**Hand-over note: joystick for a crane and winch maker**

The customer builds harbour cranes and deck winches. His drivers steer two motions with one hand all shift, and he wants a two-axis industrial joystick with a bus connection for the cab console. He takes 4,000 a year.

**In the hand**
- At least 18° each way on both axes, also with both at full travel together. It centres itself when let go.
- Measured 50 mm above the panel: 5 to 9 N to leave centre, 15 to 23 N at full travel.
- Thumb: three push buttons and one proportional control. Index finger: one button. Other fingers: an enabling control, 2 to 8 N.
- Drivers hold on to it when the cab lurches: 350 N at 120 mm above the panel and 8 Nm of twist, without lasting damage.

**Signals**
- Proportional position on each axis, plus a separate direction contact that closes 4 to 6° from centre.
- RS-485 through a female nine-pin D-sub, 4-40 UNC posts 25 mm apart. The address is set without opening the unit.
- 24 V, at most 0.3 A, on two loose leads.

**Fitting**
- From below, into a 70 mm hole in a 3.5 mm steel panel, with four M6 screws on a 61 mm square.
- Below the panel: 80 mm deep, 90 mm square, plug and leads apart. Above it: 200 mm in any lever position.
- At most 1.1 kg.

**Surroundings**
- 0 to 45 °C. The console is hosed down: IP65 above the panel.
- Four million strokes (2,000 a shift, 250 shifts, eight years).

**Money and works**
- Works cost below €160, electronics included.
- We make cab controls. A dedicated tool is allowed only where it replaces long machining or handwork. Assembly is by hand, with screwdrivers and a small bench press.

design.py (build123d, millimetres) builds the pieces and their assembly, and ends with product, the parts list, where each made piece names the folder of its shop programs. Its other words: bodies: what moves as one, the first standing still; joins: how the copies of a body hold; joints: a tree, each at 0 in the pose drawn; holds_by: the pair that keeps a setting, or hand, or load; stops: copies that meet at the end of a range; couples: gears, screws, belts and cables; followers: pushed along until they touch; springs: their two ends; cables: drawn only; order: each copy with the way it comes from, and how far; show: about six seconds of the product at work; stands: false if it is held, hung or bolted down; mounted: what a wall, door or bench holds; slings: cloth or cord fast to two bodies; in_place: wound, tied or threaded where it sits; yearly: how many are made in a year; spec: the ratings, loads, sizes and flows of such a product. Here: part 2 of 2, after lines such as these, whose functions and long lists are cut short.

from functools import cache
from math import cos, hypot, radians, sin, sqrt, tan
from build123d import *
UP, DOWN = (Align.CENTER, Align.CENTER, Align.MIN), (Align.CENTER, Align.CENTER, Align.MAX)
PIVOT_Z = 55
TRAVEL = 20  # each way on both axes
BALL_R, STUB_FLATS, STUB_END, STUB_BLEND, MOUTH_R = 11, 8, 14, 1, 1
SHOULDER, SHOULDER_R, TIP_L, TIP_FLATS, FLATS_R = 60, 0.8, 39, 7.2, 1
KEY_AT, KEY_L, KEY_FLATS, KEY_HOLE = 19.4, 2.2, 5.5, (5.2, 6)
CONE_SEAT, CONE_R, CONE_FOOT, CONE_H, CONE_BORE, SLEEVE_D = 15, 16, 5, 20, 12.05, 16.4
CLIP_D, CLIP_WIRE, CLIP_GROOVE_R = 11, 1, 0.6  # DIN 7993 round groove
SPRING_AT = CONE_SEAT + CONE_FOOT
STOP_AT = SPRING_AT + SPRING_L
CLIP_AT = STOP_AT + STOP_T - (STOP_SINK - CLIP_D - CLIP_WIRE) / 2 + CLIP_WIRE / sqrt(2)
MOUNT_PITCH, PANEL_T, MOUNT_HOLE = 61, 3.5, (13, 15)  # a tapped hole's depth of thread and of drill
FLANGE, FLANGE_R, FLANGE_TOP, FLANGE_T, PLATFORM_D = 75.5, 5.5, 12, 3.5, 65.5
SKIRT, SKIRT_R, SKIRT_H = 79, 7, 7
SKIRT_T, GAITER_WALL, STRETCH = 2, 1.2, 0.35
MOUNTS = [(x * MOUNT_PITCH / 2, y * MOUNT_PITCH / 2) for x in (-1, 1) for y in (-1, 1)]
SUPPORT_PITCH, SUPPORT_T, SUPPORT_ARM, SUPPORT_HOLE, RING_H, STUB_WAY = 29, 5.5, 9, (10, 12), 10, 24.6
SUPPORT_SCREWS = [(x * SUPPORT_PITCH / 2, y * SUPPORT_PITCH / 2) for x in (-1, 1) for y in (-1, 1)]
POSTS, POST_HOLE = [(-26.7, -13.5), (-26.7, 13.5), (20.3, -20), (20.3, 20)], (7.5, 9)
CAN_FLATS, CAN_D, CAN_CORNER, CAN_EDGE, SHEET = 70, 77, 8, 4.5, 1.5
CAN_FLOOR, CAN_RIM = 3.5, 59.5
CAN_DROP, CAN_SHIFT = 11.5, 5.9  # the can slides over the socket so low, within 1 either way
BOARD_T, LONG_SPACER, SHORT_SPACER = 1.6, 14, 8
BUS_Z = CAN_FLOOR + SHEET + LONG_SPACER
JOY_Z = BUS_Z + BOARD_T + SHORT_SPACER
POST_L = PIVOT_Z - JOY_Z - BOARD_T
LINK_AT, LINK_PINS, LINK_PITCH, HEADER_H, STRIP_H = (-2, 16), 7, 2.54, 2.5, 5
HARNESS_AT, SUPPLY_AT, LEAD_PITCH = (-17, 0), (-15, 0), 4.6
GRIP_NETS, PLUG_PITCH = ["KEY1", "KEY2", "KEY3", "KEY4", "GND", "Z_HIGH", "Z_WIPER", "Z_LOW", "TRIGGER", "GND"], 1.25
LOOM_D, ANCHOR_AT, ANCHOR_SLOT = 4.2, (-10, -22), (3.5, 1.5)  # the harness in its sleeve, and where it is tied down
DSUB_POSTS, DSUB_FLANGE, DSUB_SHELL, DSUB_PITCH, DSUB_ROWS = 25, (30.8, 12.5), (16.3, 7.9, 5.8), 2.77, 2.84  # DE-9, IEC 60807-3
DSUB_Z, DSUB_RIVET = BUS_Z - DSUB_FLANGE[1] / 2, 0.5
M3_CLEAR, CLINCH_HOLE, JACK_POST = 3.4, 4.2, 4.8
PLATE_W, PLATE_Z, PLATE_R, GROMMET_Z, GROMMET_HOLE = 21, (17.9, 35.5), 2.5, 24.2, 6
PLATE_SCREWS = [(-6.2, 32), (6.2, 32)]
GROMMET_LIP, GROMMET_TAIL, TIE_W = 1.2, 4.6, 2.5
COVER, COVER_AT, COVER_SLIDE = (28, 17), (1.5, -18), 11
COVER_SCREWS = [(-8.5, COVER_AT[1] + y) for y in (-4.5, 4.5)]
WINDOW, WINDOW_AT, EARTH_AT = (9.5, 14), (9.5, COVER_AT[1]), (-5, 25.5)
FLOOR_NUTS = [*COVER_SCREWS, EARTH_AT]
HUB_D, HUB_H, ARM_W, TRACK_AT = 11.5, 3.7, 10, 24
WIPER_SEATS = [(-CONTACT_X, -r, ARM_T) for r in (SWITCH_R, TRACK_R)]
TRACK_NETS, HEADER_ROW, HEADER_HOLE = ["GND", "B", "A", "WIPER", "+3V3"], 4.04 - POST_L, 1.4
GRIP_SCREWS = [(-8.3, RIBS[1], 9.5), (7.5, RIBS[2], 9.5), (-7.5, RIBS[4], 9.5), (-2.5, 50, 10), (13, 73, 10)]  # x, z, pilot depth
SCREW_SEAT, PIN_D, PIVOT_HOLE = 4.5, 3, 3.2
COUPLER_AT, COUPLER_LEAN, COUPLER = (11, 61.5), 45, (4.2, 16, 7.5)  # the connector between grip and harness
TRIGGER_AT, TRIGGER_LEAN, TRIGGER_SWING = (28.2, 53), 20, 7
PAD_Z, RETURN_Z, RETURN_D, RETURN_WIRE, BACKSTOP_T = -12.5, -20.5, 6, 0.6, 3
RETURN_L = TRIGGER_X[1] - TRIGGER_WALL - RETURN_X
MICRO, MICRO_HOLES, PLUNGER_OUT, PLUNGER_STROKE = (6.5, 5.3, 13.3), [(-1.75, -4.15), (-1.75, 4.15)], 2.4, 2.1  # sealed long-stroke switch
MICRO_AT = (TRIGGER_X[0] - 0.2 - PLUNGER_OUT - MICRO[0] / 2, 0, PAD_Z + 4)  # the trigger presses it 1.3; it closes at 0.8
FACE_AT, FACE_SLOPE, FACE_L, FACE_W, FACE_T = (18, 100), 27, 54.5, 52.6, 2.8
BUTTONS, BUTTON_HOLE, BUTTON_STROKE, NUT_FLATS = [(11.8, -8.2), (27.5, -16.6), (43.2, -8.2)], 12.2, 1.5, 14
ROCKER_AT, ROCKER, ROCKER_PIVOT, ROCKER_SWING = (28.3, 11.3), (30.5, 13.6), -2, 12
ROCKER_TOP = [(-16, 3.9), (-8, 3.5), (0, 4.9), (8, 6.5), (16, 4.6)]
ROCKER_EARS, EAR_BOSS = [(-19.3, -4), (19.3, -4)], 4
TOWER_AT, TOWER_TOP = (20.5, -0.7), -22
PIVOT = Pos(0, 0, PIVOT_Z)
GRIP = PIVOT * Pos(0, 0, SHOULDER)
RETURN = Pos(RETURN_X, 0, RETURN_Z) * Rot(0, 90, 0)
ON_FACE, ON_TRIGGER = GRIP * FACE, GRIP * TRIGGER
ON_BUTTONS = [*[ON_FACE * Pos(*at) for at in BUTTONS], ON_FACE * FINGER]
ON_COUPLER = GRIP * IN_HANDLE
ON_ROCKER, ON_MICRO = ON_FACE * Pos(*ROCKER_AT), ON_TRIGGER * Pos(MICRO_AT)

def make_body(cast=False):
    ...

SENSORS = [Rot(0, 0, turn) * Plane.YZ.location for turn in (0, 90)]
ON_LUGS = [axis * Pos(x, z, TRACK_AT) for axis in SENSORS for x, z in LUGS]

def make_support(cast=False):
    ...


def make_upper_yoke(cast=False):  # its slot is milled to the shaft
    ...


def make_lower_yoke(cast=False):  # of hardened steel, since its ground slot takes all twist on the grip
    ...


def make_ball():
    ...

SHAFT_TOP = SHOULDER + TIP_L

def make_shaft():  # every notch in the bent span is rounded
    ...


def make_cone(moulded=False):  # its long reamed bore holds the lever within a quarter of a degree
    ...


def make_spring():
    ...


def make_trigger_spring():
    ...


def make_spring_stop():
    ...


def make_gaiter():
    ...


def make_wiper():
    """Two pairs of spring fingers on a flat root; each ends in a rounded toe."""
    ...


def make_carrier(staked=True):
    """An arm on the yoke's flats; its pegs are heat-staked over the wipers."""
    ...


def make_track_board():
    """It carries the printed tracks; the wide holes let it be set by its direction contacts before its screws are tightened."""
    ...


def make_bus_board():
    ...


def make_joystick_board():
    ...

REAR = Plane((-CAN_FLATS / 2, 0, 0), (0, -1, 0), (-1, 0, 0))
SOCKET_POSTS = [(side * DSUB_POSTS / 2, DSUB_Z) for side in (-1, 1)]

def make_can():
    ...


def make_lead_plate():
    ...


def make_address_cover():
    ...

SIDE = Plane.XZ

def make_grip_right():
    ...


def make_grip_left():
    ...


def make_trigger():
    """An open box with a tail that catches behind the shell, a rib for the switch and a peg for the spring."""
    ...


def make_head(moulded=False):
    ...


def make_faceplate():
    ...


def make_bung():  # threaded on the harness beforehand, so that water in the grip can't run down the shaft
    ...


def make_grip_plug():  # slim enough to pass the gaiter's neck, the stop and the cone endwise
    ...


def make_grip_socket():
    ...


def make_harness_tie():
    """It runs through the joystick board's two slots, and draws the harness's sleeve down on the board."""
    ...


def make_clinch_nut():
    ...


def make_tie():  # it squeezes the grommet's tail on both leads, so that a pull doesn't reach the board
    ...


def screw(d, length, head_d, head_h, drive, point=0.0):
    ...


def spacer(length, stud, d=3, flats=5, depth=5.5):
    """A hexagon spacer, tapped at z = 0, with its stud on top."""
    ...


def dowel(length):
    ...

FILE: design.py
def make_clip():
    with BuildPart() as p:
        with BuildSketch(Plane.XZ), Locations(((CLIP_D + CLIP_WIRE) / 2, 0)):
            Circle(CLIP_WIRE / 2)
        revolve(revolution_arc=330)
    return p.part

def make_track_header():
    """It lies on the track board's face, with its pins pointing down."""
    with BuildPart() as p:
        with Locations((0, LINK_PITCH / 2 - POST_L, 0)):
            Box(len(TRACK_NETS) * LINK_PITCH, LINK_PITCH, LINK_PITCH, align=UP)
        with Locations((0, HEADER_ROW + 0.32, LINK_PITCH / 2 + 0.32)), GridLocations(LINK_PITCH, 1, len(TRACK_NETS), 1):
            for length, depth in ((10.4, 0.64), (0.64, 4)):
                Box(0.64, length, depth, align=(Align.CENTER, Align.MAX, Align.MAX))
    return p.part


def link(socket):
    """The pin header on the bus board, or the socket strip under the joystick board."""
    with BuildPart() as p:
        with Locations((0, 0, SHORT_SPACER - STRIP_H if socket else 0)):
            Box(LINK_PINS * LINK_PITCH, 2 * LINK_PITCH, STRIP_H if socket else HEADER_H, align=UP)
        with GridLocations(LINK_PITCH, LINK_PITCH, LINK_PINS, 2):
            Box(0.64, 0.64, SHORT_SPACER - 1, align=UP, mode=Mode.SUBTRACT if socket else Mode.ADD)
    return p.part


def dee(inset):
    with BuildSketch() as s:
        Trapezoid(DSUB_SHELL[0] + 0.8 - 2 * inset, DSUB_SHELL[1] - 2 * inset, 80)
        fillet(s.vertices(), 2.4 - inset)
    return s.sketch


def make_socket_shell():
    with BuildPart() as p:
        with BuildSketch():
            RectangleRounded(*DSUB_FLANGE, 1)
        extrude(amount=-1)
        with GridLocations(DSUB_POSTS, 1, 2, 1):
            Cylinder(2.4, 3, align=DOWN)
            Cylinder(2.4, DSUB_RIVET, align=UP)
            Hole(2.845 / 2)
        extrude(dee(0), DSUB_SHELL[2])
        extrude(dee(0.4), DSUB_SHELL[2], both=True, mode=Mode.SUBTRACT)
    return p.part


def make_socket_insert():
    with BuildPart() as p:
        extrude(dee(0.4), DSUB_SHELL[2] + 0.2)
        extrude(dee(0.4), -1)
        with Locations((0, 0, -1)):
            Box(DSUB_SHELL[0], DSUB_FLANGE[1], 12.5, align=DOWN)
        for count, y in ((5, -DSUB_ROWS / 2), (4, DSUB_ROWS / 2)):
            with Locations((0, y, DSUB_SHELL[2] + 0.2)), GridLocations(DSUB_PITCH, 1, count, 1):
                CounterSinkHole(0.55, 0.9, 5)
    return p.part


def make_grommet():
    with BuildPart() as p:
        Cylinder(GROMMET_HOLE / 2, SHEET, align=UP)
        Cylinder(4, GROMMET_LIP, align=DOWN)
        Cylinder(GROMMET_TAIL / 2, GROMMET_LIP + TIE_W + 0.5, align=DOWN)
        with Locations((0, 0, SHEET)):
            Cylinder(4.5, 2, align=UP)
        fillet(p.edges().group_by(Axis.Z)[-1], 0.8)
        Hole(1.6)
    return p.part


BUTTON_TERMINALS = [(0, side * 2.5, -17) for side in (-1, 1)]


def make_button():
    with BuildPart() as p:
        with BuildSketch(Plane.XZ) as s:
            Polygon((0, -13.5), (5, -13.5), (5, -8), (6, -8), (6, 0), (8.6, 0), (8.6, 1.2), (7.2, 5), (6.3, 5), (6.3, 1), (0, 1), align=None)
            fillet(s.vertices().filter_by(lambda v: v.X > 7 and v.Y > 1), 0.6)
        revolve()
        with Locations(*BUTTON_TERMINALS):
            Box(2, 0.5, 4, align=UP)
    return p.part


def make_button_cap():
    with BuildPart() as p:
        with BuildSketch(Plane.XZ):
            with BuildLine():
                Polyline((0, 6.3), (0, 1 + BUTTON_STROKE), (6.2, 1 + BUTTON_STROKE), (6.2, 5.1))
                TangentArc((0, 6.3), (6.2, 5.1), tangent=(1, 0))
            make_face()
        revolve()
    return p.part


def make_button_nut():
    with BuildPart() as p:
        with BuildSketch():
            RegularPolygon(NUT_FLATS / 2, 6, major_radius=False)
            Circle(7.7, mode=Mode.INTERSECT)
            Circle(6, mode=Mode.SUBTRACT)
        extrude(amount=-2)
    return p.part


ROCKER_TERMINALS = [(x, 0, -19) for x in (-3, 0, 3)]


def make_rocker_housing():
    with BuildPart() as p:
        with BuildSketch(Plane.XY.offset(0.3)):
            RectangleRounded(ROCKER[0] + 2.2, ROCKER[1] + 2.2, 5.1)
        extrude(amount=-16)
        with BuildSketch(Plane.XY.offset(-FACE_T - EAR_BOSS)), Locations((0, ROCKER_EARS[0][1])):
            SlotCenterToCenter(2 * ROCKER_EARS[1][0], 4.8)
        extrude(amount=-1.5)
        with Locations(*ROCKER_EARS):
            Hole(1.2)
        with BuildSketch(Plane.XY.offset(0.3)):
            RectangleRounded(ROCKER[0] + 1, ROCKER[1] + 0.2, 4.6)
        extrude(amount=ROCKER_PIVOT - 6.3, mode=Mode.SUBTRACT)
        with Locations((0, 0, ROCKER_PIVOT)):
            Cylinder(1.55, ROCKER[1] + 3, rotation=(90, 0, 0), mode=Mode.SUBTRACT)
        with Locations(*ROCKER_TERMINALS):
            Box(0.5, 2, 4, align=UP)
    return p.part

def make_rocker_paddle():
    x, y = ROCKER[0] / 2 - 0.5, ROCKER[1] / 2 - 0.4
    flank = [(x - 1.7, y - 1.7), (x / 2, y), (-x / 2, y), (1.7 - x, y - 1.7)]
    with BuildPart() as p:
        with BuildSketch(Plane.XY.offset(-2.5)):
            with BuildLine():
                Spline((x, 0), *flank, (-x, 0), *[(-u, -v) for u, v in flank], periodic=True)
            make_face()
        extrude(amount=13)
        with BuildSketch(SIDE):
            with BuildLine():
                top = Spline(*[(u, v - ROCKER_PIVOT) for u, v in ROCKER_TOP])
                Polyline(top @ 1, (x + 2, 14), (-x - 2, 14), top @ 0)
            make_face()
        extrude(amount=ROCKER[1], both=True, mode=Mode.SUBTRACT)
        fillet(p.faces().sort_by(Axis.Z)[-1].edges(), 1.2)
        Cylinder(1.5, ROCKER[1] + 2, rotation=(90, 0, 0))
    return p.part


MICRO_TERMINALS = [(-MICRO[0] / 2 - 2.5, 0, z) for z in (-5, 5)]
PLUNGER_AT = (MICRO[0] / 2, 0, PAD_Z - MICRO_AT[2])


def make_microswitch():
    with BuildPart() as p:
        Box(*MICRO)
        with Locations(*[(x, 0, z) for x, z in MICRO_HOLES]):
            Cylinder(1, MICRO[1], rotation=(90, 0, 0), mode=Mode.SUBTRACT)
        with Locations(PLUNGER_AT):
            Box(7, 3, 1.3, mode=Mode.SUBTRACT)
        with Locations(*MICRO_TERMINALS):
            Box(2.5, 1.8, 0.4, align=(Align.MIN, Align.CENTER, Align.CENTER))
    return p.part


def make_plunger():
    with BuildPart() as p:
        with Locations((PLUNGER_OUT, 0, 0)):
            Box(3.6, 2.9, 1.2, align=(Align.MAX, Align.CENTER, Align.CENTER))
    return p.part


if __name__ == "__main__":
    on_rear, flip, along_y = REAR.location, Rot(180, 0, 0), Rot(-90, 0, 0)
    axes = [PIVOT * axis for axis in SENSORS]
    carriers = [axis * Pos(0, 0, KEY_AT) for axis in axes]
    track_faces = [axis * Pos(0, 0, TRACK_AT) * Rot(0, 180, 0) for axis in axes]
    socket = on_rear * Pos(0, DSUB_Z, -SHEET - DSUB_RIVET)
    carrier, wiper, track_header, track_board = make_carrier(), make_wiper(), make_track_header(), make_track_board()
    button, cap, nut = make_button(), make_button_cap(), make_button_nut()
    mounting_screw, support_screw, carrier_screw = screw(6, 16, 12, 4.6, "star"), screw(4, 12, 7, 4, "hex"), screw(2.5, 6, 5, 2.1, "cross")
    slotted_screw, shell_screw, ear_screw = screw(3, 5, 5.5, 2, "slot"), screw(2.9, 13, 5.5, 2.4, "cross", 2.3), screw(2.2, 6.5, 4.2, 1.8, "cross", 1.7)
    long_spacer, short_spacer, socket_post = spacer(LONG_SPACER, 6), spacer(SHORT_SPACER, 8), spacer(JACK_POST, JACK_POST, 2.845, 4.75, 4)
    assembly = Compound(children=[
        PIVOT * make_body(),  # Body-1
        PIVOT * make_support(),  # Support-1
        *[PIVOT * Pos(x, y, -SUPPORT_T) * flip * support_screw for x, y in SUPPORT_SCREWS],  # Support screw
        PIVOT * make_upper_yoke(),  # Upper yoke-1
        PIVOT * Rot(0, 0, 90) * flip * make_lower_yoke(),  # Lower yoke-1
        PIVOT * make_ball(),  # Ball-1
        PIVOT * make_shaft(),  # Shaft-1
        PIVOT * Pos(0, 0, SHAFT_TOP) * make_bung(),  # Wire bung-1
        PIVOT * Pos(0, 0, CONE_SEAT) * make_cone(),  # Centring cone-1
        PIVOT * Pos(0, 0, SPRING_AT) * make_spring(),  # Centring spring-1
        PIVOT * Pos(0, 0, STOP_AT) * make_spring_stop(),  # Spring stop-1
        PIVOT * Pos(0, 0, CLIP_AT) * make_clip(),  # Clip-1
        PIVOT * make_gaiter(),  # Gaiter-1
        *[PIVOT * Pos(x, y, FLANGE_TOP + SKIRT_T + PANEL_T) * mounting_screw for x, y in MOUNTS],  # Mounting screw
        *[place * carrier for place in carriers],  # Wiper carrier
        *[place * Pos(0, 0, HUB_H) * carrier_screw for place in carriers],  # Carrier screw
        *[place * Pos(seat) * wiper for place in carriers for seat in WIPER_SEATS],  # Wiper
        *[place * Pos(0, 0, -BOARD_T) * track_board for place in track_faces],  # Track board
        *[place * track_header for place in track_faces],  # Track header
        *[PIVOT * place * Pos(0, 0, BOARD_T) * carrier_screw for place in ON_LUGS],  # Track screw
        Pos(0, 0, JOY_Z) * make_joystick_board(),  # Joystick board-1
        Pos(*ANCHOR_AT, JOY_Z) * make_harness_tie(),  # Harness tie-1
        Pos(0, 0, BUS_Z + BOARD_T) * flip * make_bus_board(),  # Bus board-1
        Pos(*LINK_AT, BUS_Z + BOARD_T) * link(False),  # Pin header-1
        Pos(*LINK_AT, BUS_Z + BOARD_T) * link(True),  # Socket strip-1
        *[Pos(x, y, BUS_Z + BOARD_T) * short_spacer for x, y in POSTS],  # Short spacer
        *[Pos(x, y, CAN_FLOOR + SHEET) * long_spacer for x, y in POSTS],  # Long spacer
        socket * make_socket_shell(),  # Bus socket shell-1
        socket * make_socket_insert(),  # Bus socket insert-1
        *[on_rear * Pos(x, z, JACK_POST) * flip * socket_post for x, z in SOCKET_POSTS],  # Socket post
        Location() * make_can(),  # Can-1
        *[Pos(x, y, CAN_FLOOR + SHEET) * make_clinch_nut() for x, y in FLOOR_NUTS],  # Clinch nut
        *[Pos(x, y, CAN_FLOOR) * flip * slotted_screw for x, y in POSTS],  # Floor screw
        Pos(*EARTH_AT, CAN_FLOOR) * flip * screw(3, 5, 5.6, 2.4, "cross"),  # Earth screw-1
        Pos(0, 0, CAN_FLOOR - SHEET) * make_address_cover(),  # Address cover-1
        *[Pos(x, y, CAN_FLOOR - SHEET) * flip * slotted_screw for x, y in COVER_SCREWS],  # Cover screw
        on_rear * make_lead_plate(),  # Lead plate-1
        *[on_rear * Pos(x, z, SHEET) * screw(3, 4, 5.5, 2, "slot") for x, z in PLATE_SCREWS],  # Plate screw
        on_rear * Pos(0, GROMMET_Z) * make_grommet(),  # Grommet-1
        on_rear * Pos(0, GROMMET_Z, -GROMMET_LIP) * make_tie(),  # Cable tie-1
        GRIP * make_grip_right(),  # Grip right-1
        GRIP * make_grip_left(),  # Grip left-1
        *[GRIP * Pos(x, SCREW_SEAT, z) * along_y * shell_screw for x, z, _ in GRIP_SCREWS],  # Grip screw
        ON_TRIGGER * make_trigger(),  # Trigger-1
        ON_TRIGGER * Pos(0, -10, 0) * along_y * dowel(20),  # Trigger pin-1
        ON_TRIGGER * RETURN * make_trigger_spring(),  # Trigger spring-1
        ON_MICRO * make_microswitch(),  # Microswitch-1
        ON_MICRO * Pos(PLUNGER_AT) * make_plunger(),  # Microswitch plunger-1
        ON_COUPLER * make_grip_socket(),  # Grip socket-1
        ON_COUPLER * make_grip_plug(),  # Grip plug-1
        ON_FACE * make_head(),  # Head-1
        ON_FACE * make_faceplate(),  # Faceplate-1
        ON_FACE * Pos(*TOWER_AT, TOWER_TOP - 2.5) * flip * screw(2.9, 9.5, 5.5, 2.4, "cross", 2.3),  # Face screw-1
        *[place * button for place in ON_BUTTONS],  # Button
        *[place * cap for place in ON_BUTTONS[:3]],  # Red cap
        ON_BUTTONS[3] * cap,  # Black cap-1
        *[place * Pos(0, 0, -FACE_T) * nut for place in ON_BUTTONS],  # Button nut
        ON_ROCKER * make_rocker_housing(),  # Rocker housing-1
        ON_ROCKER * Pos(0, 0, ROCKER_PIVOT) * make_rocker_paddle(),  # Rocker paddle-1
        *[ON_ROCKER * Pos(x, y, -FACE_T - EAR_BOSS - 1.5) * flip * ear_screw for x, y in ROCKER_EARS],  # Rocker screw
    ])


def made(material, finish, **more):
    return {"material": material, "finish": finish, **more}


def bought(name, finish, material, *threads, **more):
    return {"bought": name, "finish": finish, "material": material, **more,
            **({"threads": [{"male": male, "d": d, "pitch": pitch, "from": [0, 0, z0], "to": [0, 0, z1]} for male, d, pitch, z0, z1 in threads]} if threads else {})}


def copies(name, count):
    return [f"{name}-{n + 1}" for n in range(count)]


def point(place, *at):
    return [round(v, 3) for v in (place * Pos(*at)).position]


def way(place, *toward):
    return [round(v, 5) for v in (place * Pos(*toward)).position - place.position]


GRIP_BLACK, YELLOW_ZINC, STAINLESS = "#2b2624 plastic", "#c8a93e metal", {"material": "stainless steel 304", "finish": "stainless steel"}
SLOTTED = bought("slotted cheese head screw ISO 1207 M3x5", "zinc steel", "steel", (True, 3, 0.5, 0, -5))
BUTTON, ROCKER_UNIT = "sealed momentary push button M12, 28 V 100 mA, IP67", "proportional rocker module, sprung to centre, 2k, IP66"
MICROSWITCH, SOCKET = "sealed long-stroke microswitch 13.3 x 5.3 x 6.5, 30 V 100 mA, IP67", "D-sub DE-9 female, right angle, 4-40 UNC nuts"
CONNECTOR, TIE = "in-line wire connector, 10 ways, 1.25 pitch, gilded and greased", bought("cable tie 2.5 wide", "black plastic", "PA6")
PIECES = {
    "Body": made("zinc", "zinc"), "Support": made("zinc", "zinc"), "Upper yoke": made("zinc", "zinc"), "Lower yoke": made("stainless steel 420", "stainless steel"),
    "Ball": made("stainless steel 303", "stainless steel"), "Shaft": made("stainless steel 420", "stainless steel"),
    "Centring cone": made("acetal (POM)", "#e8dfa8 plastic"), "Centring spring": made("spring steel", "steel"),
    "Spring stop": made("stainless steel 303", "stainless steel"), "Gaiter": made("rubber CR", "#2e2927 rubber"),
    "Wiper carrier": made("acetal (POM)", "green plastic", set=True), "Wiper": made("phosphor bronze", "gold", flexible=True),
    "Track board": made("FR4", "green plastic"), "Joystick board": made("FR4", "green plastic"), "Bus board": made("FR4", "green plastic"),
    "Can": made("steel DC01", YELLOW_ZINC), "Lead plate": made("steel DC01", YELLOW_ZINC), "Address cover": made("steel DC01", YELLOW_ZINC),
    "Grip right": made("PA6-GF30", GRIP_BLACK), "Grip left": made("PA6-GF30", GRIP_BLACK), "Head": made("PA6-GF30", GRIP_BLACK),
    "Faceplate": made("PA6-GF30", GRIP_BLACK), "Wire bung": bought("ten-wire sealing bung for a 5 bore", "black rubber", "silicone"),
    "Trigger": made("PA6-GF30", GRIP_BLACK), "Trigger spring": made("stainless steel 304", "stainless steel"),
    "Support screw": {"bought": "ISO4762 M4x12"}, "Carrier screw": {"bought": "ISO7045 M2.5x6"}, "Track screw": {"bought": "ISO7045 M2.5x6"}, "Earth screw": {"bought": "ISO7045 M3x5"},
    "Grip screw": {"bought": "TAPPING 2.9x13", **STAINLESS}, "Face screw": {"bought": "TAPPING 2.9x9.5", **STAINLESS}, "Rocker screw": {"bought": "TAPPING 2.2x6.5", **STAINLESS},
    "Trigger pin": {"bought": "ISO2338 3x20", **STAINLESS}, "Clip": bought("round wire snap ring DIN 7993 A12", "blackened steel", "spring steel"), "Clinch nut": {"bought": "CLINCH M3"},
    "Mounting screw": bought("six-lobe pan head screw ISO 14583 M6x16", "zinc steel", "steel", (True, 6, 1, 0, -16)),
    "Floor screw": SLOTTED, "Cover screw": SLOTTED, "Plate screw": bought("slotted cheese head screw ISO 1207 M3x4", "zinc steel", "steel", (True, 3, 0.5, 0, -4)),
    "Long spacer": bought("hexagon spacer M3x14, male-female", "brass", "brass", (False, 3, 0.5, 0, 5.5), (True, 3, 0.5, LONG_SPACER, LONG_SPACER + 6)),
    "Short spacer": bought("hexagon spacer M3x8, male-female", "brass", "brass", (False, 3, 0.5, 0, 5.5), (True, 3, 0.5, SHORT_SPACER, SHORT_SPACER + 8)),
    "Socket post": bought("D-sub jack post 4-40 UNC", "nickel", "brass", (True, 2.845, 0.635, JACK_POST, 2 * JACK_POST)),
    "Bus socket shell": {**bought(SOCKET, "nickel", "steel"), "threads": [{"male": False, "d": 2.845, "pitch": 0.635, "from": [x, 0, DSUB_RIVET], "to": [x, 0, -3]} for x, _ in SOCKET_POSTS]},
    "Bus socket insert": bought(SOCKET, "black plastic", "PBT", grams=4),
    "Pin header": bought("pin header 2x7, 2.54 pitch, short posts 4.5", "black plastic", "PBT"), "Socket strip": bought("socket strip 2x7, 2.54 pitch, 5 high", "black plastic", "PBT"),
    "Track header": bought("right-angle pin header 1x5, 2.54 pitch", "black plastic", "PBT"),
    "Grip socket": bought(CONNECTOR, "white plastic", "PA6"), "Grip plug": bought(CONNECTOR, "white plastic", "PA6"),
    "Grommet": bought("sleeved grommet for a 6 hole, bore 3.2", "black rubber", "rubber"), "Cable tie": TIE, "Harness tie": TIE,
    "Button": bought(BUTTON, "black plastic", "PA6", (True, 12, 0.75, 0, -8), grams=4),
    "Red cap": bought(BUTTON, "#f0563a plastic", "PA6"), "Black cap": bought(BUTTON, "black plastic", "PA6"),
    "Button nut": bought("panel nut M12x0.75", "nickel", "brass", (False, 12, 0.75, 0, -2)),
    "Rocker housing": bought(ROCKER_UNIT, "black plastic", "PA6"), "Rocker paddle": bought(ROCKER_UNIT, GRIP_BLACK, "PA6"),
    "Microswitch": bought(MICROSWITCH, "black plastic", "PBT"), "Microswitch plunger": bought(MICROSWITCH, "red plastic", "PBT"),
}

CAPS, CENTRE = [*copies("Red cap", 3), "Black cap-1"], [0, 0, PIVOT_Z]
FACE_UP, FORWARD = way(ON_FACE, 0, 0, 1), way(ON_TRIGGER, 1, 0, 0)


def put(names, come_from=(0, 0, 1), travel=40):
    return {"put": [names] if isinstance(names, str) else names, "from": list(come_from), "travel": travel}


def wire(*through, d=0.8, finish="white plastic"):
    return {"d": d, "finish": finish, "through": list(through)}


def on_lever(place, at, toward):
    return ["lever", point(place, *at), way(place, *toward)]


def contact(n):
    return (n - (len(GRIP_NETS) - 1) / 2) * PLUG_PITCH


def grip_wire(n, place, terminal, toward, *route):
    """Wire n, from its terminal to the connector in the grip."""
    return wire(on_lever(place, terminal, toward), *[on_lever(on * Pos(0, contact(n) / 2, 0), *rest) for on, *rest in route], on_lever(ON_COUPLER, (0, contact(n), COUPLER[2] / 2), BELOW))


def slack_loop(aside=0, up=0):
    """From the stub's mouth in a wide loop over the joystick board, then under the tie."""
    z = JOY_Z + BOARD_T + LOOM_D / 2 + up
    return [["lever", [up, aside, PIVOT_Z - STUB_END], [0, 0, -1]], ["frame", [9, aside - 1, z + 0.5], [1, -0.4, 0]], ["frame", [12 + aside, -14, z + 0.5], [-0.4, -1, 0]],
            *[["frame", [ANCHOR_AT[0] + x, ANCHOR_AT[1] - aside, z], [-1, 0, 0]] for x in (8, -4)]]


def harness(n):
    """Wire n, of fine strands in PTFE: from the connector down the hollow shaft to the latching plug on the joystick board."""
    dx, dy = [(1.25 if n < 8 else 0.42) * f(radians(n * (45 if n < 8 else 180))) for f in (cos, sin)]
    return wire(on_lever(ON_COUPLER, (0, contact(n), -COUPLER[2] / 2), BELOW), on_lever(GRIP, (dx + 4.6, dy, 47.5), (-0.4, 0, -0.9)), on_lever(GRIP, (dx, dy, TIP_L + 1.5), BELOW),
                *slack_loop(dy, dx), ["frame", [HARNESS_AT[0] - 4, contact(n) - 6, JOY_Z + 12], [0.3, 1, 0.3]], ["frame", [HARNESS_AT[0], contact(n), JOY_Z + BOARD_T], [0, 0, -1]])


def supply_lead(colour, side):
    y, z = side * 0.4, GROMMET_Z + side * 0.69
    return {"d": 1.6, "finish": f"{colour} plastic", "through": [
        ["frame", [SUPPLY_AT[0], side * LEAD_PITCH / 2, BUS_Z + BOARD_T], [0, 0, 1]], *[["frame", [x, y, z], [-1, 0, 0]] for x in (-28, -40, -62)]]}


BELOW, LEFT, BEHIND, FACE_DOWN = (0, 0, -1), (0, 1, 0), (-1, 0, 0), way(ON_FACE, 0, 0, -1)
IN_NECK, PAST_TOWER = (ON_FACE, (4, 0, -24.5), BEHIND), (ON_FACE, (22, -9, -26), BEHIND)
WIRES = [*[(place, BUTTON_TERMINALS[0], BELOW, *([PAST_TOWER] if n else []), IN_NECK) for n, place in enumerate(ON_BUTTONS)],  # water gets in round the trigger, so each terminal is potted in epoxy with its wire
         (ON_BUTTONS[0], BUTTON_TERMINALS[1], BELOW, IN_NECK),
         *[(ON_ROCKER, at, BELOW, (ON_FACE, (18, 9, -25), BEHIND), IN_NECK) for at in ROCKER_TERMINALS],
         *[(ON_MICRO, at, (-1, 1, 0), (GRIP, (11.5, 2, 55), (0.7, 0, 0.7)), (GRIP, (20, 2, 64), (0, 0, 1))) for at in MICRO_TERMINALS]]
COMMON = [wire(on_lever(a, BUTTON_TERMINALS[1], BELOW), on_lever(b, BUTTON_TERMINALS[1], (0, 0, 1))) for a, b in zip(ON_BUTTONS, ON_BUTTONS[1:])]
SLEEVE = wire(on_lever(PIVOT, (0, 0, 0), BELOW), *slack_loop(), d=LOOM_D, finish="black rubber")  # silicone, loose on the wires, so that each bends by itself
product = {
    "name": "Two-axis industrial joystick with fieldbus interface",
    "yearly": 4000,
    "pieces": {name: piece if "bought" in piece else {"folder": name.lower().replace(" ", "_"), **piece} for name, piece in PIECES.items()},
    "spec": {"size": [None, SKIRT, 242], "grams": 900, "volts": 24, "watts": 6, "mates": [["Body-1", "M6"], ["Body-1", f"holes {MOUNT_PITCH}"]],
             "loads": [{"on": "Grip right-1", "newtons": 390, "way": toward, "at": [13, -18, PIVOT_Z + FLANGE_TOP + 130]} for toward in ([1, 0, 0], [-1, 0, 0], [0, 1, 0])]},
    "stands": False,
    "mounted": ["Body-1", *copies("Mounting screw", 4)],  # the machine's panel, left out, lies between the screws' heads and the skirt
    "bodies": {
        "frame": ["Body-1"],
        "lower yoke": ["Lower yoke-1", "Wiper carrier-2", "Carrier screw-2", "Wiper-3", "Wiper-4"],
        "upper yoke": ["Upper yoke-1", "Wiper carrier-1", "Carrier screw-1", "Wiper-1", "Wiper-2"],
        "lever": ["Shaft-1", "Ball-1", "Spring stop-1", "Clip-1", "Wire bung-1", "Centring spring-1", "Grip right-1", "Grip left-1", *copies("Grip screw", 5),
                  "Trigger pin-1", "Microswitch-1", "Grip socket-1", "Grip plug-1", "Head-1", "Faceplate-1", "Face screw-1", *copies("Button", 4),
                  *copies("Button nut", 4), "Rocker housing-1", *copies("Rocker screw", 2)],
        "cone": ["Centring cone-1"], "trigger": ["Trigger-1", "Trigger spring-1"], "plunger": ["Microswitch plunger-1"], "rocker": ["Rocker paddle-1"], "cover": ["Address cover-1"],
        **{f"cap {n + 1}": [name] for n, name in enumerate(CAPS)},
    },

    "joins": [
        ["Ball-1", "Shaft-1", "press"], ["Wire bung-1", "Shaft-1", "press"],
        ["Gaiter-1", "Body-1", "press"],  # the skirt is stretched over the flange; in use the panel squeezes it 20%, at 0.4 turn of the screws past contact
        *[[f"Wiper carrier-{n // 2 + 1}", f"Wiper-{n + 1}", "stake"] for n in range(4)],
        *[[f"Track header-{n}", board, "solder"] for n in (1, 2) for board in (f"Track board-{n}", "Joystick board-1")], ["Harness tie-1", "Joystick board-1", "tie"],
        ["Socket strip-1", "Joystick board-1", "solder"], ["Pin header-1", "Bus board-1", "solder"], ["Bus socket insert-1", "Bus board-1", "solder"],
        *[[nut, "Can-1", "press"] for nut in copies("Clinch nut", 3)], ["Cable tie-1", "Grommet-1", "tie"],
        ["Grommet-1", "Lead plate-1", "snap"],  # its rubber lip is squeezed through the hole
        ["Faceplate-1", "Head-1", "glue"], ["Rocker housing-1", "Faceplate-1", "glue"],  # bedded in sealant that peels off for repair; the screws hold them
    ],
    "joints": [
        {"name": "fore and aft", "type": "hinge", "on": "frame", "moves": "lower yoke", "at": CENTRE, "axis": [0, 1, 0], "range": [-TRAVEL, TRAVEL]},
        {"name": "sideways", "type": "hinge", "on": "lower yoke", "moves": "lever", "at": CENTRE, "axis": [1, 0, 0], "range": [-TRAVEL, TRAVEL]},
        {"name": "upper yoke", "type": "hinge", "on": "frame", "moves": "upper yoke", "at": CENTRE, "axis": [1, 0, 0], "range": [-TRAVEL, TRAVEL]},
        {"name": "cone", "type": "slide", "on": "lever", "moves": "cone", "at": [0, 0, PIVOT_Z + CONE_SEAT], "axis": [0, 0, 1], "range": [0, 11]},
        {"name": "trigger", "type": "hinge", "on": "lever", "moves": "trigger", "at": point(ON_TRIGGER, 0, 0, 0), "axis": [0, 1, 0], "range": [0, TRIGGER_SWING]},
        {"name": "plunger", "type": "slide", "on": "lever", "moves": "plunger", "at": point(ON_MICRO, *PLUNGER_AT), "axis": FORWARD, "range": [-PLUNGER_STROKE, 0]},
        {"name": "rocker", "type": "hinge", "on": "lever", "moves": "rocker", "at": point(ON_ROCKER, 0, 0, ROCKER_PIVOT), "axis": [0, 1, 0], "range": [-ROCKER_SWING, ROCKER_SWING]},
        {"name": "cover", "type": "slide", "on": "frame", "moves": "cover", "at": [*COVER_AT, CAN_FLOOR], "axis": [-1, 0, 0], "range": [0, COVER_SLIDE], "holds_by": ["Cover screw-1", "Address cover-1"]},
        *[{"name": f"button {n + 1}", "type": "slide", "on": "lever", "moves": f"cap {n + 1}", "at": point(place, 0, 0, 0), "axis": way(place, 0, 0, -1), "range": [0, BUTTON_STROKE]} for n, place in enumerate(ON_BUTTONS)],
    ],
    "stops": [
        *[{"joint": joint, "at": end, "between": ["Shaft-1", "Body-1"]} for joint in ("fore and aft", "sideways") for end in (-TRAVEL, TRAVEL)],
        *[{"joint": "trigger", "at": end, "between": ["Trigger-1", "Grip right-1"]} for end in (0, TRIGGER_SWING)],
        *[{"joint": "cover", "at": end, "between": ["Address cover-1", "Cover screw-1"]} for end in (0, COVER_SLIDE)],
    ],
    "couples": [{"follows": "upper yoke", "drive": "sideways", "ratio": 1, "between": ["Upper yoke-1", "Shaft-1"]}],  # the shaft carries the yoke by its slot; on a diagonal the yoke leads by up to 1.1 degrees
    "followers": [{"joint": "cone", "between": ["Centring cone-1", "Body-1"], "toward": -1}, {"joint": "plunger", "between": ["Microswitch plunger-1", "Trigger-1"], "toward": 1}],
    "springs": [
        {"copy": "Centring spring-1", "from": ["cone", [0, 0, PIVOT_Z + SPRING_AT]], "to": ["lever", [0, 0, PIVOT_Z + STOP_AT]]},
        {"copy": "Trigger spring-1", "from": ["lever", point(ON_TRIGGER * RETURN, 0, 0, 0)], "to": ["trigger", point(ON_TRIGGER * RETURN, 0, 0, RETURN_L)]},
    ],
    "slings": [["Gaiter-1", "frame", "lever"]],  # it folds and is never taut; its neck is stretched on the shaft
    "cables": [supply_lead("#e8402c", 1), supply_lead("#4a7cc8", -1), *[grip_wire(n, *route) for n, route in enumerate(WIRES)], *COMMON, *[harness(n) for n in range(len(GRIP_NETS))], SLEEVE],
    "order": [  # machine screws and spacers go in with thread locker
        put("Body-1"), put("Upper yoke-1", BELOW),
        {"group": "lever", "steps": [put("Shaft-1"), put("Ball-1", BELOW)]},  # the press's fixture lines up the flats of tip and stub
        put("@lever", BELOW, 100), put("Lower yoke-1", BELOW), put("Support-1", BELOW), put(copies("Support screw", 4), BELOW),
        *[step for n, out in ((1, (1, 0, 0)), (2, LEFT)) for step in (
            {"group": f"carrier {n}", "steps": [put([f"Wiper-{2 * n - 1}", f"Wiper-{2 * n}"]), put(f"Wiper carrier-{n}", [-v for v in out], 10)]},
            {"put": [f"@carrier {n}"], "path": [[2.4 * v for v in out], [0, 0, -40]]}, put(f"Carrier screw-{n}", out, 20))],
        put("Centring cone-1", travel=80), put("Centring spring-1", travel=80), put("Spring stop-1", travel=60), {"put": ["Clip-1"], "in_place": "opened"},
        put("Wire bung-1", travel=15), put("Gaiter-1", travel=90),  # the bung comes on the harness, whose lower plug is pinned after threading
        {"group": "face", "steps": [put("Faceplate-1"), put([*copies("Button", 3), *CAPS[:3]], FACE_UP, 25), put(copies("Button nut", 3), FACE_DOWN, 25),
                                    put(["Rocker housing-1", "Rocker paddle-1"], FACE_DOWN, 25), put(copies("Rocker screw", 2), FACE_DOWN, 20)]},
        {"group": "head", "steps": [put("Head-1"), put("Button nut-4", way(ON_BUTTONS[3], 0, 0, -1), 55), put(["Button-4", CAPS[3]], way(ON_BUTTONS[3], 0, 0, 1), 25),
                                    put("@face", FACE_UP, 30), put("Face screw-1", FACE_DOWN, 45)]},
        {"group": "trigger", "steps": [put("Trigger-1"), put("Trigger spring-1", [-v for v in FORWARD], 25)]},
        put("Grip right-1", (0, -1, 0)), put("@head", LEFT), put(["Microswitch-1", "Microswitch plunger-1"], LEFT), put(["Grip socket-1", "Grip plug-1"], LEFT),
        put("Trigger pin-1", LEFT), put("@trigger", LEFT), put("Grip left-1", LEFT), put(copies("Grip screw", 5), LEFT),
        *[step for n, out in ((1, (1, 0, 0)), (2, LEFT)) for step in (  # each board comes square onto its wipers, and is set until its direction contacts close equally far from upright
            {"group": f"track {n}", "steps": [put(f"Track board-{n}"), put(f"Track header-{n}", [-v for v in out], 10)]},
            put(f"@track {n}", out, 25), put([f"Track screw-{2 * n - 1}", f"Track screw-{2 * n}"], out, 20))],
        {"group": "sensors", "steps": [put("Joystick board-1"), put("Socket strip-1", BELOW), {"put": ["Harness tie-1"], "in_place": "tied"}]},
        put("@sensors", BELOW), put(copies("Short spacer", 4), BELOW),
        {"group": "bus", "steps": [put("Bus board-1"), put("Pin header-1"), put(["Bus socket shell-1", "Bus socket insert-1"], BELOW)]},
        put("@bus", BELOW), put(copies("Long spacer", 4), BELOW),
        {"group": "can", "steps": [put("Can-1"), put(copies("Clinch nut", 3), travel=70)]},
        {"put": ["@can"], "path": [[0, 0, -CAN_DROP], [-CAN_SHIFT, 0, 0], [0, 0, -50]]},  # the supply leads lie between the boards, and are then drawn out through the slot
        put(copies("Floor screw", 4), BELOW), put(copies("Socket post", 2), BEHIND),
        {"group": "lead plate", "steps": [put("Lead plate-1"), put("Grommet-1", BEHIND, 10), {"put": ["Cable tie-1"], "in_place": "tied"}]},
        put("@lead plate", BEHIND), put(copies("Plate screw", 2), BEHIND), put("Address cover-1", BELOW), put([*copies("Cover screw", 2), "Earth screw-1"], BELOW),
        put(copies("Mounting screw", 4), travel=20),
    ],
    "show": [
        {"light": True, "seconds": 0.2}, {"move": {"trigger": TRIGGER_SWING}, "seconds": 0.5}, {"move": {"fore and aft": TRAVEL}, "seconds": 0.8},
        {"move": {"fore and aft": -TRAVEL, "rocker": ROCKER_SWING}, "seconds": 1.2}, {"move": {"fore and aft": 0, "sideways": TRAVEL, "rocker": -ROCKER_SWING}, "seconds": 1},
        {"move": {"sideways": -TRAVEL, "rocker": 0, "button 1": BUTTON_STROKE}, "seconds": 1.2}, {"move": {"sideways": 0, "button 1": 0, "button 2": BUTTON_STROKE}, "seconds": 0.8},
        {"move": {"trigger": 0, "button 2": 0}, "seconds": 0.5},
    ],
}
